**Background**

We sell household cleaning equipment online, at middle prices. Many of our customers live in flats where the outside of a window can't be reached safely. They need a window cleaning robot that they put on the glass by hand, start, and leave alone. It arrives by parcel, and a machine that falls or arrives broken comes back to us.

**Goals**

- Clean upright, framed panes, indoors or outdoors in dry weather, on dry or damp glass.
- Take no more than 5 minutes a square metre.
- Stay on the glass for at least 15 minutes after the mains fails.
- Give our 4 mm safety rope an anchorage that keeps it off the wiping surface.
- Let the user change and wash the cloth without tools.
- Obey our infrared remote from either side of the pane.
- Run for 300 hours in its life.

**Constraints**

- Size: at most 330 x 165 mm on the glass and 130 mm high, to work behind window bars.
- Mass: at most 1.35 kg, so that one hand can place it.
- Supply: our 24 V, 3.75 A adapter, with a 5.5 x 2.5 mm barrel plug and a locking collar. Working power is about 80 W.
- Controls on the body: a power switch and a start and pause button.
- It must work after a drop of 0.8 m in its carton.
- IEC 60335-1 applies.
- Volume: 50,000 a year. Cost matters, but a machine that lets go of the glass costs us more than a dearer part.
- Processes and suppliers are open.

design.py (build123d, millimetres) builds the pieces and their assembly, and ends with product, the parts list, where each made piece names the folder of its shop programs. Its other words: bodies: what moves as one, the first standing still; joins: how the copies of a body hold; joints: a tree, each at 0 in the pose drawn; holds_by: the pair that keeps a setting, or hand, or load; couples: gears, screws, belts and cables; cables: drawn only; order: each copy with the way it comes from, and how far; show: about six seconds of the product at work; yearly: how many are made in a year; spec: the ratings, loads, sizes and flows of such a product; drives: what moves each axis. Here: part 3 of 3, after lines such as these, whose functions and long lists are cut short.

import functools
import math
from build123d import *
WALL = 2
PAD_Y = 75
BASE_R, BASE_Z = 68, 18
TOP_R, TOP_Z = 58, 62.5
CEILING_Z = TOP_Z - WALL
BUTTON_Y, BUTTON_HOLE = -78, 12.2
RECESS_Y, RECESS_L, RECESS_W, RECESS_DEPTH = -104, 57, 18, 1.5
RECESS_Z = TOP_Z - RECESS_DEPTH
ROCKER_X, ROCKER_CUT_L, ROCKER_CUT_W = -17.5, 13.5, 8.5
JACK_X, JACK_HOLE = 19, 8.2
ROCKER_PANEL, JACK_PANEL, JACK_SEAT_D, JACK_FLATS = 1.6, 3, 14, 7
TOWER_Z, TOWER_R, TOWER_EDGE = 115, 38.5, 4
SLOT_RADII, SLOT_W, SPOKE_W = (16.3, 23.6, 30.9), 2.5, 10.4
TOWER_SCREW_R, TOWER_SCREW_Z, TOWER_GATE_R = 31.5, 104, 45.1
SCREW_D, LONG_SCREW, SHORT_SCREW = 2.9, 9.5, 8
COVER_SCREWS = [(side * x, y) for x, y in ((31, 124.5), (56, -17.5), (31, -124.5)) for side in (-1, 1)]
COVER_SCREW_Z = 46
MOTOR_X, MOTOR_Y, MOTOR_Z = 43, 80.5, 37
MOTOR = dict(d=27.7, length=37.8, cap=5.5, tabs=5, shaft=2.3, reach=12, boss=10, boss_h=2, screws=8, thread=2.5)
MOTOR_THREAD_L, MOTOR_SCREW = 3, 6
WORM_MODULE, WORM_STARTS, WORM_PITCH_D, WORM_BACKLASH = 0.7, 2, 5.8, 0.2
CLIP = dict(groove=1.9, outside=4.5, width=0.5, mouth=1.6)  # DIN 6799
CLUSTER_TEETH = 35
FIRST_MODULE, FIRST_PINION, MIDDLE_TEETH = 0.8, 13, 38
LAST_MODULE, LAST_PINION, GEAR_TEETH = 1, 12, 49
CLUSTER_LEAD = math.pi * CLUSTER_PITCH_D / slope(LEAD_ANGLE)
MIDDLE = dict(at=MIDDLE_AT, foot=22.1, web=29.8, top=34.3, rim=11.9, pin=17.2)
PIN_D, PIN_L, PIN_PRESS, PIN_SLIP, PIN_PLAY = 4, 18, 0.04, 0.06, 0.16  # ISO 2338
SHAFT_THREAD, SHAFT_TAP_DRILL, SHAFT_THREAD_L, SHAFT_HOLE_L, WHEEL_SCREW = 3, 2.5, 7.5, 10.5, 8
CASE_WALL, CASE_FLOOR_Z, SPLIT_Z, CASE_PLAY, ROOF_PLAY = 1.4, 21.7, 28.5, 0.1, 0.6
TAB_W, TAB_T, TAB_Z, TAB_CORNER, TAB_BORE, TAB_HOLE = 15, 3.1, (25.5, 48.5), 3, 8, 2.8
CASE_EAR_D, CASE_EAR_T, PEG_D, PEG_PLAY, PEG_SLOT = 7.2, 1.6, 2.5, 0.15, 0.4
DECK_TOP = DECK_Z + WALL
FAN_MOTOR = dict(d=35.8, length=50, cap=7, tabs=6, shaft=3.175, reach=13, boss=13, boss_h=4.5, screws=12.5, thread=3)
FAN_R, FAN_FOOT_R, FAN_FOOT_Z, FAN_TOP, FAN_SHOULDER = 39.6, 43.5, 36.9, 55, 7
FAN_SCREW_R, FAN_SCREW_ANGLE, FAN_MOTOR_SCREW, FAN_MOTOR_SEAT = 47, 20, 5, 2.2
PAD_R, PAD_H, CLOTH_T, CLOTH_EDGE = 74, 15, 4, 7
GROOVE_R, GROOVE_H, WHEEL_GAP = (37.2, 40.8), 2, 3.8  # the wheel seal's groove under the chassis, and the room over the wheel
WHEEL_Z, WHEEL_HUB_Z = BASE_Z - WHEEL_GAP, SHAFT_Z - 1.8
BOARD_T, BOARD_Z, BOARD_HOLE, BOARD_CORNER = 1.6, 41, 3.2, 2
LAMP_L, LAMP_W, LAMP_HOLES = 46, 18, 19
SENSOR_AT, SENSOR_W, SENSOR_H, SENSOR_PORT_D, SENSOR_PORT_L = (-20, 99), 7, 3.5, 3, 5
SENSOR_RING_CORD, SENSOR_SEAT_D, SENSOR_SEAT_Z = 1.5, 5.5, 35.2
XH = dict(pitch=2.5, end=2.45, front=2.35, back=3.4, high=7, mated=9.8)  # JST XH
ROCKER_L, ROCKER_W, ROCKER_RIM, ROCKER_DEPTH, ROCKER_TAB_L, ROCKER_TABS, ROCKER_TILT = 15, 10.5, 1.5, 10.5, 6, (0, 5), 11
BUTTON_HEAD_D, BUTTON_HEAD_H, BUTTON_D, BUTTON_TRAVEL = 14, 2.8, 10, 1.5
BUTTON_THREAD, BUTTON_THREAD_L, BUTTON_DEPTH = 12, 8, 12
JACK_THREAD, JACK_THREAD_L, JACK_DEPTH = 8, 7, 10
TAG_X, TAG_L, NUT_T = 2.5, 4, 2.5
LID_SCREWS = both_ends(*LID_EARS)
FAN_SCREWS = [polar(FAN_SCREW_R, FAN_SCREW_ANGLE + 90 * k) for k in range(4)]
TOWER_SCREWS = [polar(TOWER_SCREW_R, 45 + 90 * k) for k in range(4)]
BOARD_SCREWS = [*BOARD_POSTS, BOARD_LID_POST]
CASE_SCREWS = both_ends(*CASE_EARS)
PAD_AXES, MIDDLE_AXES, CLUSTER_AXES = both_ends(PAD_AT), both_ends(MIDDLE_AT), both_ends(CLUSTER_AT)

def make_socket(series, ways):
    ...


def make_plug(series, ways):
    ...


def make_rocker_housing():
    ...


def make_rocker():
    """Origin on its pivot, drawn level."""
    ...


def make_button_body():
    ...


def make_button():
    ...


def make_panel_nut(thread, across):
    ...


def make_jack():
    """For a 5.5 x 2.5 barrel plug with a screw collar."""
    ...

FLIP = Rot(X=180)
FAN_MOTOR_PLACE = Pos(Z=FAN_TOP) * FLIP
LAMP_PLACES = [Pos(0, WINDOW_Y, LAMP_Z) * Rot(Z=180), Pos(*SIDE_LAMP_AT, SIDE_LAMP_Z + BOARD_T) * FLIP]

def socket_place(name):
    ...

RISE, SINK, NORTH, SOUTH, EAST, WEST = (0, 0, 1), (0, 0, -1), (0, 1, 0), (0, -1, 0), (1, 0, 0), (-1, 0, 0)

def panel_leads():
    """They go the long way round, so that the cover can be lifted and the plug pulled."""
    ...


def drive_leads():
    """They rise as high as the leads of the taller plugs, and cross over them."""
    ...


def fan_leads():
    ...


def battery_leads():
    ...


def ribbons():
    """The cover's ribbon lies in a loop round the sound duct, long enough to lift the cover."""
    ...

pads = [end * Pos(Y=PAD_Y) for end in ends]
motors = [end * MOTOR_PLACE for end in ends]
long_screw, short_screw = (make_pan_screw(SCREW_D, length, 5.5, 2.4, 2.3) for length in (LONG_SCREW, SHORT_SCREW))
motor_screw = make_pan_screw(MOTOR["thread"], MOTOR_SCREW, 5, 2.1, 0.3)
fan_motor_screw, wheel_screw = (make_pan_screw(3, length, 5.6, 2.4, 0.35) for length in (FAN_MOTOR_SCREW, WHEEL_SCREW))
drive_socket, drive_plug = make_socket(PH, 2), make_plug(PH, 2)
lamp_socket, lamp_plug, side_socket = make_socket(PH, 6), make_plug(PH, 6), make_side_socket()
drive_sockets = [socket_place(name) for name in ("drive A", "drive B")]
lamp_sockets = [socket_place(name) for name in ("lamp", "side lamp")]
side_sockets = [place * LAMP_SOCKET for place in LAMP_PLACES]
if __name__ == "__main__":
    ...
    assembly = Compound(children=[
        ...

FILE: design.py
        socket_place("fan") * make_socket(XH, 2),  # Motor socket-1
        socket_place("fan") * make_plug(XH, 2),  # Motor plug-1
        *[place * drive_socket for place in drive_sockets],  # Drive socket
        *[place * drive_plug for place in drive_sockets],  # Drive plug
        *[place * lamp_socket for place in lamp_sockets],  # Ribbon socket
        *[place * side_socket for place in side_sockets],  # Side socket
        *[place * lamp_plug for place in lamp_sockets + side_sockets],  # Ribbon plug
        Pos(ROCKER_X, RECESS_Y, RECESS_Z) * make_rocker_housing(),  # Rocker switch-1
        Pos(ROCKER_X, RECESS_Y, RECESS_Z + ROCKER_RIM / 2) * Rot(Y=-ROCKER_TILT) * make_rocker(),  # Rocker-1
        Pos(0, BUTTON_Y, TOP_Z) * make_button_body(),  # Button switch-1
        Pos(0, BUTTON_Y, TOP_Z) * make_button(),  # Button-1
        Pos(0, BUTTON_Y, CEILING_Z) * make_panel_nut(BUTTON_THREAD, 14),  # Button nut-1
        Pos(JACK_X, RECESS_Y, RECESS_Z) * make_jack(),  # Jack-1
        Pos(JACK_X, RECESS_Y, RECESS_Z - JACK_PANEL) * make_panel_nut(JACK_THREAD, 11),  # Jack nut-1
        *[Pos(x, y, COVER_SCREW_Z - WALL) * FLIP * long_screw for x, y in COVER_SCREWS],  # Cover screw
        *[Pos(x, y, TOWER_SCREW_Z - WALL) * FLIP * long_screw for x, y in TOWER_SCREWS],  # Tower screw
        *[Pos(x, y, SPLIT_Z + CASE_EAR_T) * long_screw for x, y in CASE_SCREWS],  # Gearbox screw
        *[Pos(x, y, DECK_TOP) * long_screw for x, y in LID_SCREWS],  # Lid screw
        *[Pos(x, y, FAN_FOOT_Z + WALL) * long_screw for x, y in FAN_SCREWS],  # Fan screw
        *[Pos(x, y, BOARD_Z + BOARD_T) * short_screw for x, y in BOARD_SCREWS],  # Board screw
        *[place * Pos(Y=side * LAMP_HOLES) * FLIP * short_screw for place in LAMP_PLACES for side in (-1, 1)],  # Lamp screw
        *[place * Pos(0, side * MOTOR["screws"], TAB_T) * motor_screw for place in motors for side in (-1, 1)],  # Motor screw, thread lock
        *[FAN_MOTOR_PLACE * Pos(side * FAN_MOTOR["screws"], 0, FAN_MOTOR_SEAT) * fan_motor_screw for side in (-1, 1)],  # Fan motor screw, thread lock
        *[place * Pos(Z=WHEEL_HUB_Z) * FLIP * wheel_screw for place in pads],  # Wheel screw, nylon patch
    ])


def copies(name, count):
    return [f"{name}-{k + 1}" for k in range(count)]


def made(name, material, finish, **more):
    return {name: {"folder": name.lower().replace(" ", "_"), "material": material, "finish": finish, **more}}


def unit(name, material, finish, grams, **more):
    return {"bought": name, "material": material, "finish": finish, "grams": grams, **more}


def face_threads(size, pitch):
    return [{"male": False, "d": size["thread"], "pitch": pitch, "from": [x, 0, 0], "to": [x, 0, -MOTOR_THREAD_L]} for x in (-size["screws"], size["screws"])]


def panel_thread(male, d, length):
    return [{"male": male, "d": d, "pitch": 0.75, "from": [0, 0, 0], "to": [0, 0, -length]}]


def put(names, way=None, travel=30):
    return {"put": [names] if isinstance(names, str) else names, **({"from": list(way), "travel": travel} if way else {})}


def fitted(steps):
    """Every copy that these steps put in."""
    return [name for step in steps for name in step.get("put") or fitted(step["steps"]) if not name.startswith("@")]


def drive_steps(k, side):
    """The gearbox is built in its cover, upside down, and gets 2 g of PAO grease for plastics (NLGI 2) before the tray shuts it."""
    ahead, behind = (0, side, 0), (0, -side, 0)
    return [
        {"group": f"motor {k}", "steps": [put([f"Drive motor-{k}", f"Drive motor shaft-{k}"]), put(f"Worm-{k}", ahead)]},
        {"group": f"output {k}", "steps": [put(f"Output shaft-{k}"), put(f"Output gear-{k}", RISE, 15)]},
        {"group": f"tray {k}", "steps": [put(f"Gearbox tray-{k}"), put(f"Lower bush-{k}", SINK, 15)]},
        {"group": f"gearbox {k}", "steps": [
            put(f"Gearbox cover-{k}"),
            put([f"Upper bush-{k}", f"Cluster pin-{2 * k - 1}", f"Cluster pin-{2 * k}"], SINK),
            put([f"Worm bearing outer ring-{k}", f"Worm bearing inner ring-{k}"], SINK),
            put(f"@motor {k}", behind, 40),
            put([f"Motor screw, thread lock-{2 * k - 1}", f"Motor screw, thread lock-{2 * k}"], ahead, 40),
            put(f"Worm clip-{k}", SINK),
            {**put(f"Cluster gear-{k}", SINK), "lead": round(CLUSTER_LEAD, 1), "at": [*CLUSTER_AXES[k - 1], MOTOR_Z]},
            put(f"Middle gear-{k}", SINK),
            put(f"@output {k}", SINK),
            put(f"Thrust washer-{k + 2}", SINK),
            put(f"@tray {k}", SINK)]},
        put(f"@gearbox {k}", RISE, 40),
    ]


def lamp_group(k):
    under, mouth = (SINK, EAST) if k == 1 else (RISE, WEST)
    return {"group": f"lamp board {k}", "steps": [put(f"Lamp board-{k}"), put(f"Side socket-{k}", under, 10), put(f"Ribbon plug-{k + 2}", mouth, 10)]}


def pad_steps(k):
    return [
        {"group": f"bonnet {k}", "steps": [put(f"Cloth-{k}"), put(f"Cloth hem-{k}", RISE, 10)]},
        {"group": f"pad {k}", "steps": [put(f"Cloth ring-{k}"), {"put": [f"@bonnet {k}"], "in_place": "opened"}]},  # its hem is stretched over the ring
        put(f"@pad {k}", SINK),
    ]


def drive_joints(k, end, side):
    return [
        {"name": f"middle {end}", "type": "hinge", "on": "frame", "moves": f"middle {end}", "at": [*MIDDLE_AXES[k], MIDDLE["web"]], "axis": [0, 0, 1]},
        {"name": f"cluster {end}", "type": "hinge", "on": "frame", "moves": f"cluster {end}", "at": [*CLUSTER_AXES[k], MOTOR_Z], "axis": [0, 0, 1]},
        {"name": f"worm {end}", "type": "hinge", "on": "frame", "moves": f"worm {end}", "at": [side * MOTOR_X, side * MOTOR_Y, MOTOR_Z], "axis": [0, side, 0]},
    ]


GLOSS, TINT, BLACK, WHITE, MICROFIBRE = "#1d1d1f plastic", "#15041c plastic", "black plastic", "white plastic", "#bab8c1 fabric"
DRIVE_MOTOR = "brushed DC motor RS-385, closed can, with suppressor capacitors, 24 V, 16000 rpm, 11 mN m, 0.9 A"
SUCTION_MOTOR = "brushed DC motor RS-545SH with suppressor capacitors, 24 V, 22000 rpm, 17 mN m, 2.2 A, knurled shaft"
ROCKER_UNIT = "KCD11 snap-in rocker switch, on-off, 3 A"
BUTTON_UNIT = "short panel push button 12 mm, momentary, 2 A"
JACK_UNIT = "DC barrel socket 5.5 x 2.5 with locking thread, panel M8, 24 V 5 A"
LONG, SHORT = f"TAPPING {SCREW_D}x{LONG_SCREW}", f"TAPPING {SCREW_D}x{SHORT_SCREW}"
PAD_PARTS = ("Cloth", "Cloth hem", "Cloth ring", "Pad wheel", "Wheel screw, nylon patch", "Thrust washer", "Output shaft", "Output gear")
BOARD_SOCKETS = ["Panel socket-1", "Battery socket-1", "Motor socket-1", *copies("Drive socket", 2), *copies("Ribbon socket", 2)]
BOARD_PLUGS = [name.replace("socket", "plug") for name in BOARD_SOCKETS]
PAD_RPM, FAN_RPM, STEP_ANGLE = 65, 22000, 35
VACUUM, SEAL_R, CLOTH_FRICTION, SEAL_DRAG = 2800, 0.06, 0.7, 0.06  # Pa, m, dry cloth on glass, N m
PAD_LOAD = round(VACUUM * math.pi * SEAL_R**3 * CLOTH_FRICTION + SEAL_DRAG, 2)  # to spin a pad; swinging the body upward about one takes 0.9 N m
TURNING = {
    **{f"pad {end}": [f"{name}-{k}" for name in PAD_PARTS] for k, end in ((1, "A"), (2, "B"))},
    **{f"middle {end}": [f"Middle gear-{k}"] for k, end in ((1, "A"), (2, "B"))},
    **{f"cluster {end}": [f"Cluster gear-{k}"] for k, end in ((1, "A"), (2, "B"))},
    **{f"worm {end}": [f"{name}-{k}" for name in ("Worm", "Drive motor shaft", "Worm bearing inner ring", "Worm clip")] for k, end in ((1, "A"), (2, "B"))},
    "fan": ["Impeller-1", "Impeller shroud-1", "Fan motor shaft-1"],
    "rocker": ["Rocker-1"],
    "button": ["Button-1"],
}
ORDER = [
    put("Chassis-1"),
    put([*copies("Lead grommet", 2), "Floor window-1"], RISE),
    *drive_steps(1, 1),
    *drive_steps(2, -1),
    put(copies("Gearbox screw", len(CASE_SCREWS)), RISE),
    lamp_group(2),
    put("@lamp board 2", RISE),
    put(["Lamp screw-3", "Lamp screw-4"], RISE),
    {"group": "lid", "steps": [put("Chamber lid-1"), put("Lid gasket-1", SINK), put("Sensor O-ring-1", RISE, 20)]},
    put("@lid", RISE),
    put([*copies("Lid screw", len(LID_SCREWS)), "Fan gasket-1"], RISE),
    {"group": "impeller", "steps": [put("Impeller-1"), put("Impeller shroud-1", SINK, 10)]},
    {"group": "fan", "steps": [
        put("Fan housing-1"),
        put(["Fan motor-1", "Fan motor shaft-1"], RISE),
        put(copies("Fan motor screw, thread lock", 2), SINK),
        put("@impeller", SINK)]},
    put("@fan", RISE),
    put([*copies("Fan screw", 4), "Battery tape-1"], RISE, 40),
    put("Battery-1", RISE, 40),
    {"group": "main board", "steps": [put("Main board-1"), put(BOARD_SOCKETS, RISE, 10), put("Pressure sensor-1", SINK, 10)]},
    put("@main board", RISE),
    put([*copies("Board screw", 4), *BOARD_PLUGS], RISE, 20),
    {"group": "tower", "steps": [put("Tower-1"), put(copies("Tower insert", 2), SINK, 40), put("Grille disc-1", RISE, 10)]},
    lamp_group(1),
    {"group": "cover", "steps": [
        put("Cover-1"),
        put("Window-1", SINK),
        put("@lamp board 1", SINK),
        put(copies("Lamp screw", 2), SINK),
        put(["Rocker switch-1", "Rocker-1"], RISE, 25),
        put(["Button switch-1", "Button-1"], RISE, 25),
        put("Jack-1", RISE, 25),
        put(["Button nut-1", "Jack nut-1"], SINK),
        put("@tower", RISE, 50),
        put(copies("Tower screw", 4), SINK, 80)]},
    put("@cover", RISE, 90),  # the panel plug and the ribbon go in while the cover is held above the chassis
    put(copies("Cover screw", 6), SINK, 45),
    put([*copies("Wheel seal", 2), *copies("Thrust washer", 2)], SINK, 20),
    put(copies("Pad wheel", 2), SINK, 20),
    put(copies("Wheel screw, nylon patch", 2), SINK, 20),
    *pad_steps(1),
    *pad_steps(2),
]

product = {
    "name": "Window cleaning robot",
    "yearly": 50000,
    "pieces": {
        **made("Cover", "ABS V0", GLOSS),
        **made("Tower", "ABS V0", GLOSS),
        **made("Tower insert", "PC", "#130e17 plastic"),
        **made("Grille disc", "PC", TINT),
        **made("Window", "PC", TINT),
        **made("Floor window", "PC", TINT),
        **made("Chassis", "ABS V0", GLOSS),
        **made("Chamber lid", "ABS V0", BLACK),
        **made("Lid gasket", "foam", "dark grey foam"),
        **made("Lead grommet", "silicone", "grey rubber"),
        **made("Fan gasket", "foam", "dark grey foam"),
        **made("Fan housing", "PA6-GF30 V0", BLACK),
        **made("Impeller", "PA6-GF30", "grey plastic"),
        **made("Impeller shroud", "PA6-GF30", "grey plastic"),
        **made("Gearbox cover", "PA6-GF30", "grey plastic"),
        **made("Gearbox tray", "PA6-GF30", "grey plastic"),
        **made("Worm", "brass C360", "brass"),
        **made("Cluster gear", "acetal (POM)", WHITE),
        **made("Middle gear", "PA6-GF30", "#e8e2cf plastic"),
        **made("Output gear", "acetal (POM)", WHITE),
        **made("Output shaft", "stainless steel 303", "stainless steel"),
        **made("Pad wheel", "acetal (POM)", BLACK),
        **made("Wheel seal", "silicone", "grey rubber"),
        **made("Cloth ring", "PP", BLACK),
        **made("Cloth", "fabric", MICROFIBRE),
        **made("Cloth hem", "fabric", MICROFIBRE),
        **made("Battery tape", "foam", "dark grey foam"),
        **made("Main board", "FR4", "green plastic"),
        **made("Lamp board", "FR4", "green plastic"),
        "Drive motor": unit(DRIVE_MOTOR, "steel", "zinc steel", 75, threads=face_threads(MOTOR, 0.45)),
        "Drive motor shaft": unit(DRIVE_MOTOR, "steel", "steel", 0.5),
        "Fan motor": unit(SUCTION_MOTOR, "steel", "zinc steel", 158, threads=face_threads(FAN_MOTOR, 0.5)),
        "Fan motor shaft": unit(SUCTION_MOTOR, "steel", "steel", 1.4),
        "Lower bush": unit("flanged sintered bush 8 x 12 x 8, flange 16 x 2", "sintered bronze", "bronze", 4.5),
        "Upper bush": unit("sintered bronze bush 6 x 10 x 4", "sintered bronze", "bronze", 1.3),
        "Thrust washer": unit("shim ring 8 x 14 x 1, steel, DIN 988", "steel", "steel", 0.8),
        "Cluster pin": {"bought": f"ISO2338 {PIN_D}x{PIN_L}"},
        **{f"Worm bearing {ring} ring": {"bought": "BEARING 683"} for ring in ("outer", "inner")},
        "Worm clip": {"bought": f"DIN6799 {CLIP['groove']}"},
        "Battery": unit("lithium-ion battery pack 4S 14500, 14.8 V 0.8 Ah, 4 A continuous, with protection board and 10 k thermistor", "lithium-ion", "#1450c8 plastic", 84),
        "Pressure sensor": unit("gauge pressure sensor XGZP6859D, -5 to 0 kPa, I2C, 3.3 V", "PPS", BLACK, 0.4),
        "Sensor O-ring": {"bought": f"ORING {SENSOR_PORT_D}x{SENSOR_RING_CORD}"},
        "Panel socket": unit("JST B6B-XH-A header", "PA66", WHITE, 0.6),
        "Panel plug": unit("JST XHP-6 plug with crimp contacts", "PA66", WHITE, 0.6),
        "Battery socket": unit("JST B3B-XH-A header", "PA66", WHITE, 0.3),
        "Battery plug": unit("JST XHP-3 plug with crimp contacts", "PA66", WHITE, 0.3),
        "Motor socket": unit("JST B2B-XH-A header", "PA66", WHITE, 0.2),
        "Motor plug": unit("JST XHP-2 plug with crimp contacts", "PA66", WHITE, 0.2),
        "Drive socket": unit("JST B2B-PH-K header", "PA66", WHITE, 0.1),
        "Drive plug": unit("JST PHR-2 plug with crimp contacts", "PA66", WHITE, 0.1),
        "Ribbon socket": unit("JST B6B-PH-K header", "PA66", WHITE, 0.3),
        "Side socket": unit("JST S6B-PH-SM4-TB header", "PA66", WHITE, 0.5),
        "Ribbon plug": unit("JST PHR-6 plug with crimp contacts", "PA66", WHITE, 0.3),
        "Rocker switch": unit(ROCKER_UNIT, "pa66", BLACK, 1.4),
        "Rocker": unit(ROCKER_UNIT, "pa66", BLACK, 0.5),
        "Button switch": unit(BUTTON_UNIT, "stainless steel 304", "stainless steel", 4, threads=panel_thread(True, BUTTON_THREAD, BUTTON_THREAD_L)),
        "Button": unit(BUTTON_UNIT, "stainless steel 304", "stainless steel", 0.8),
        "Button nut": unit(BUTTON_UNIT, "nickel brass", "nickel", 1.1, threads=panel_thread(False, BUTTON_THREAD, NUT_T)),
        "Jack": unit(JACK_UNIT, "nickel brass", "silver", 5, threads=panel_thread(True, JACK_THREAD, JACK_THREAD_L)),
        "Jack nut": unit(JACK_UNIT, "nickel brass", "nickel", 1.1, threads=panel_thread(False, JACK_THREAD, NUT_T)),
        **{name: {"bought": LONG} for name in ("Cover screw", "Tower screw", "Gearbox screw", "Lid screw", "Fan screw")},
        **{name: {"bought": SHORT} for name in ("Board screw", "Lamp screw")},
        "Motor screw, thread lock": {"bought": f"ISO7045 M{MOTOR['thread']}x{MOTOR_SCREW}"},
        "Fan motor screw, thread lock": {"bought": f"ISO7045 M{FAN_MOTOR['thread']}x{FAN_MOTOR_SCREW}"},
        "Wheel screw, nylon patch": {"bought": f"ISO7045 M{SHAFT_THREAD}x{WHEEL_SCREW}"},
    },
    "bodies": {**TURNING, "frame": [name for name in fitted(ORDER) if not any(name in body for body in TURNING.values())]},

    "joins": [
        *[join for k in (1, 2) for join in (
            [f"Lower bush-{k}", f"Gearbox tray-{k}", "press"],
            [f"Upper bush-{k}", f"Gearbox cover-{k}", "press"],
            [f"Cluster pin-{2 * k - 1}", f"Gearbox cover-{k}", "press"],
            [f"Cluster pin-{2 * k}", f"Gearbox cover-{k}", "press"],
            [f"Output gear-{k}", f"Output shaft-{k}", "press"],
            [f"Worm-{k}", f"Drive motor shaft-{k}", "press"],
            [f"Cloth ring-{k}", f"Pad wheel-{k}", "snap"],  # ramped barbs: the ring is peeled off to wash the cloth
            [f"Cloth hem-{k}", f"Cloth-{k}", "sew"],
            [f"Wheel seal-{k}", "Chassis-1", "press"],  # its lip runs on a film of the gearboxes' grease
            [f"Tower insert-{k}", "Tower-1", "glue"],
            [f"Side socket-{k}", f"Lamp board-{k}", "solder"],
            [f"Ribbon plug-{k + 2}", f"Side socket-{k}", "press"])],
        ["Impeller-1", "Fan motor shaft-1", "press"],  # then balanced on the motor to ISO 21940 G 6.3, by trimming the shroud's rim
        ["Impeller shroud-1", "Impeller-1", "weld"],  # by ultrasound; the blades' weld ribs are drawn as melted
        ["Grille disc-1", "Tower-1", "glue"],
        ["Window-1", "Cover-1", "glue"],
        ["Floor window-1", "Chassis-1", "glue"],
        ["Lid gasket-1", "Chamber lid-1", "glue"],
        ["Battery tape-1", "Chassis-1", "glue"],
        ["Battery-1", "Battery tape-1", "glue"],
        ["Rocker switch-1", "Cover-1", "snap"],
        *[[name, "Main board-1", "solder"] for name in ("Pressure sensor-1", *BOARD_SOCKETS)],
        *[[plug, socket, "press"] for plug, socket in zip(BOARD_PLUGS, BOARD_SOCKETS)],  # plugs hold by their contacts and friction locks
    ],
    "joints": [
        {"name": "pad A", "type": "hinge", "on": "pad A", "moves": "frame", "at": [*PAD_AXES[0], BASE_Z], "axis": [0, 0, -1]},
        {"name": "pad B", "type": "hinge", "on": "frame", "moves": "pad B", "at": [*PAD_AXES[1], BASE_Z], "axis": [0, 0, 1]},
        {"name": "fan", "type": "hinge", "on": "frame", "moves": "fan", "at": [0, 0, FAN_TOP], "axis": [0, 0, 1]},
        *drive_joints(0, "A", 1),
        *drive_joints(1, "B", -1),
        {"name": "rocker", "type": "hinge", "on": "frame", "moves": "rocker", "at": [ROCKER_X, RECESS_Y, RECESS_Z + ROCKER_RIM / 2], "axis": [0, 1, 0], "range": [0, 2 * ROCKER_TILT], "holds_by": ["Rocker-1", "Rocker switch-1"]},
        {"name": "button", "type": "slide", "on": "frame", "moves": "button", "at": [0, BUTTON_Y, TOP_Z], "axis": [0, 0, -1], "range": [0, BUTTON_TRAVEL]},
    ],
    "couples": [couple for k, end in ((1, "A"), (2, "B")) for couple in (
        {"follows": f"middle {end}", "drive": f"pad {end}", "ratio": -GEAR_TEETH / LAST_PINION, "between": [f"Middle gear-{k}", f"Output gear-{k}"]},
        {"follows": f"cluster {end}", "drive": f"middle {end}", "ratio": -MIDDLE_TEETH / FIRST_PINION, "between": [f"Cluster gear-{k}", f"Middle gear-{k}"]},
        {"follows": f"worm {end}", "drive": f"cluster {end}", "ratio": -CLUSTER_TEETH / WORM_STARTS, "between": [f"Worm-{k}", f"Cluster gear-{k}"]})],
    "drives": [
        # 10.6 mN m x 208.9 x 0.63 (greased worm 0.73, spur stages 0.9, bearings 0.96); 76 rpm free, 65 at the rated torque; the bridges' limit of 1 A sets the peak
        *[{"joint": f"pad {end}", "by": [f"Drive motor-{k}", f"Drive motor shaft-{k}"], "rated": 1.4, "peak": 1.65, "speed": 6 * PAD_RPM} for k, end in ((1, "A"), (2, "B"))],
        {"joint": "fan", "by": ["Fan motor-1", "Fan motor shaft-1"], "rated": 0.017, "peak": 0.02, "speed": 6 * FAN_RPM},  # the limit of 2.6 A sets the peak
    ],
    # Rails
    #   24 V, 3.75 A from the outside adapter: jack, two red and two black leads, panel plug, 5 A fuse, ideal diode
    #   14.8 V, 0.8 Ah from the battery: battery plug, 4 A fuse, step-up converter to 20 V. In a power cut the fan keeps 2,200 Pa
    #     for 22 minutes on 2.2 A from a full battery, 18 from the 0.66 Ah that the controller asks for at the start: 50 N on the pads, which hold the 11.8 N robot down to a friction of 0.24
    #   charger, 0.29 A up to 16.8 V, ahead of the main transistor, so it works with the rocker off; thermistor on the yellow lead
    #   motor rail, adapter or converter, through the main transistor that the rocker turns on (yellow panel lead)
    #   5 V and 3.3 V, 60 mA, from a step-down converter and a regulator
    # Loads: 3.2 A at work, 3.7 A with both bridges at their limit; the controller adds up the three shunts, and pauses the charger from 3.4 A
    #   fan motor, 1.7 A at the working vacuum, more only while the drives stand: low-side transistor with shunt, two-way XH plug (3 A), leads through the collar's notch
    #   drive motors, 0.85 A rated and 1 A limit: one H-bridge with shunt each, two-way PH plugs (2 A), leads through the grommets
    #   lamp boards (three lamps, infrared receiver): controller pins, six-way ribbons
    #   start and pause button: controller input, white panel lead
    #   pressure sensor, inertial sensor, buzzer: on the main board
    "cables": [*panel_leads(), *drive_leads(), *fan_leads(), *battery_leads(), *ribbons()],
    "order": ORDER,
    "show": [
        {"move": {"rocker": 2 * ROCKER_TILT}, "seconds": 0.4},
        {"move": {"button": BUTTON_TRAVEL}, "seconds": 0.3},
        {"move": {"button": 0, "fan": 720}, "seconds": 0.5},
        # +x is up on the glass: pad B turns one way throughout, so that its drag always holds the body up
        *[{"move": {"fan": 720 + 1800 * (k + 1), "pad A": swing * STEP_ANGLE, "pad B": -360 * (k + 1)}, "seconds": 1.2} for k, swing in enumerate((1, -1, 1, 0))],
    ],
    "spec": {
        "size": [2 * (PAD_Y + PAD_R), 2 * PAD_R, TOWER_Z],
        "grams": 1100,
        "volts": 24,
        "watts": 80,
        "rpm": FAN_RPM,
        "loads": [{"joint": f"pad {end}", "newton_metres": PAD_LOAD} for end in "AB"],
        "flows": [{"of": "air", "in": [x + GROOVE_R[1], y, CLOTH_T + 2], "out": [0, SLOT_RADII[1], TOWER_Z - WALL / 2]} for x, y in PAD_AXES],
    },
}
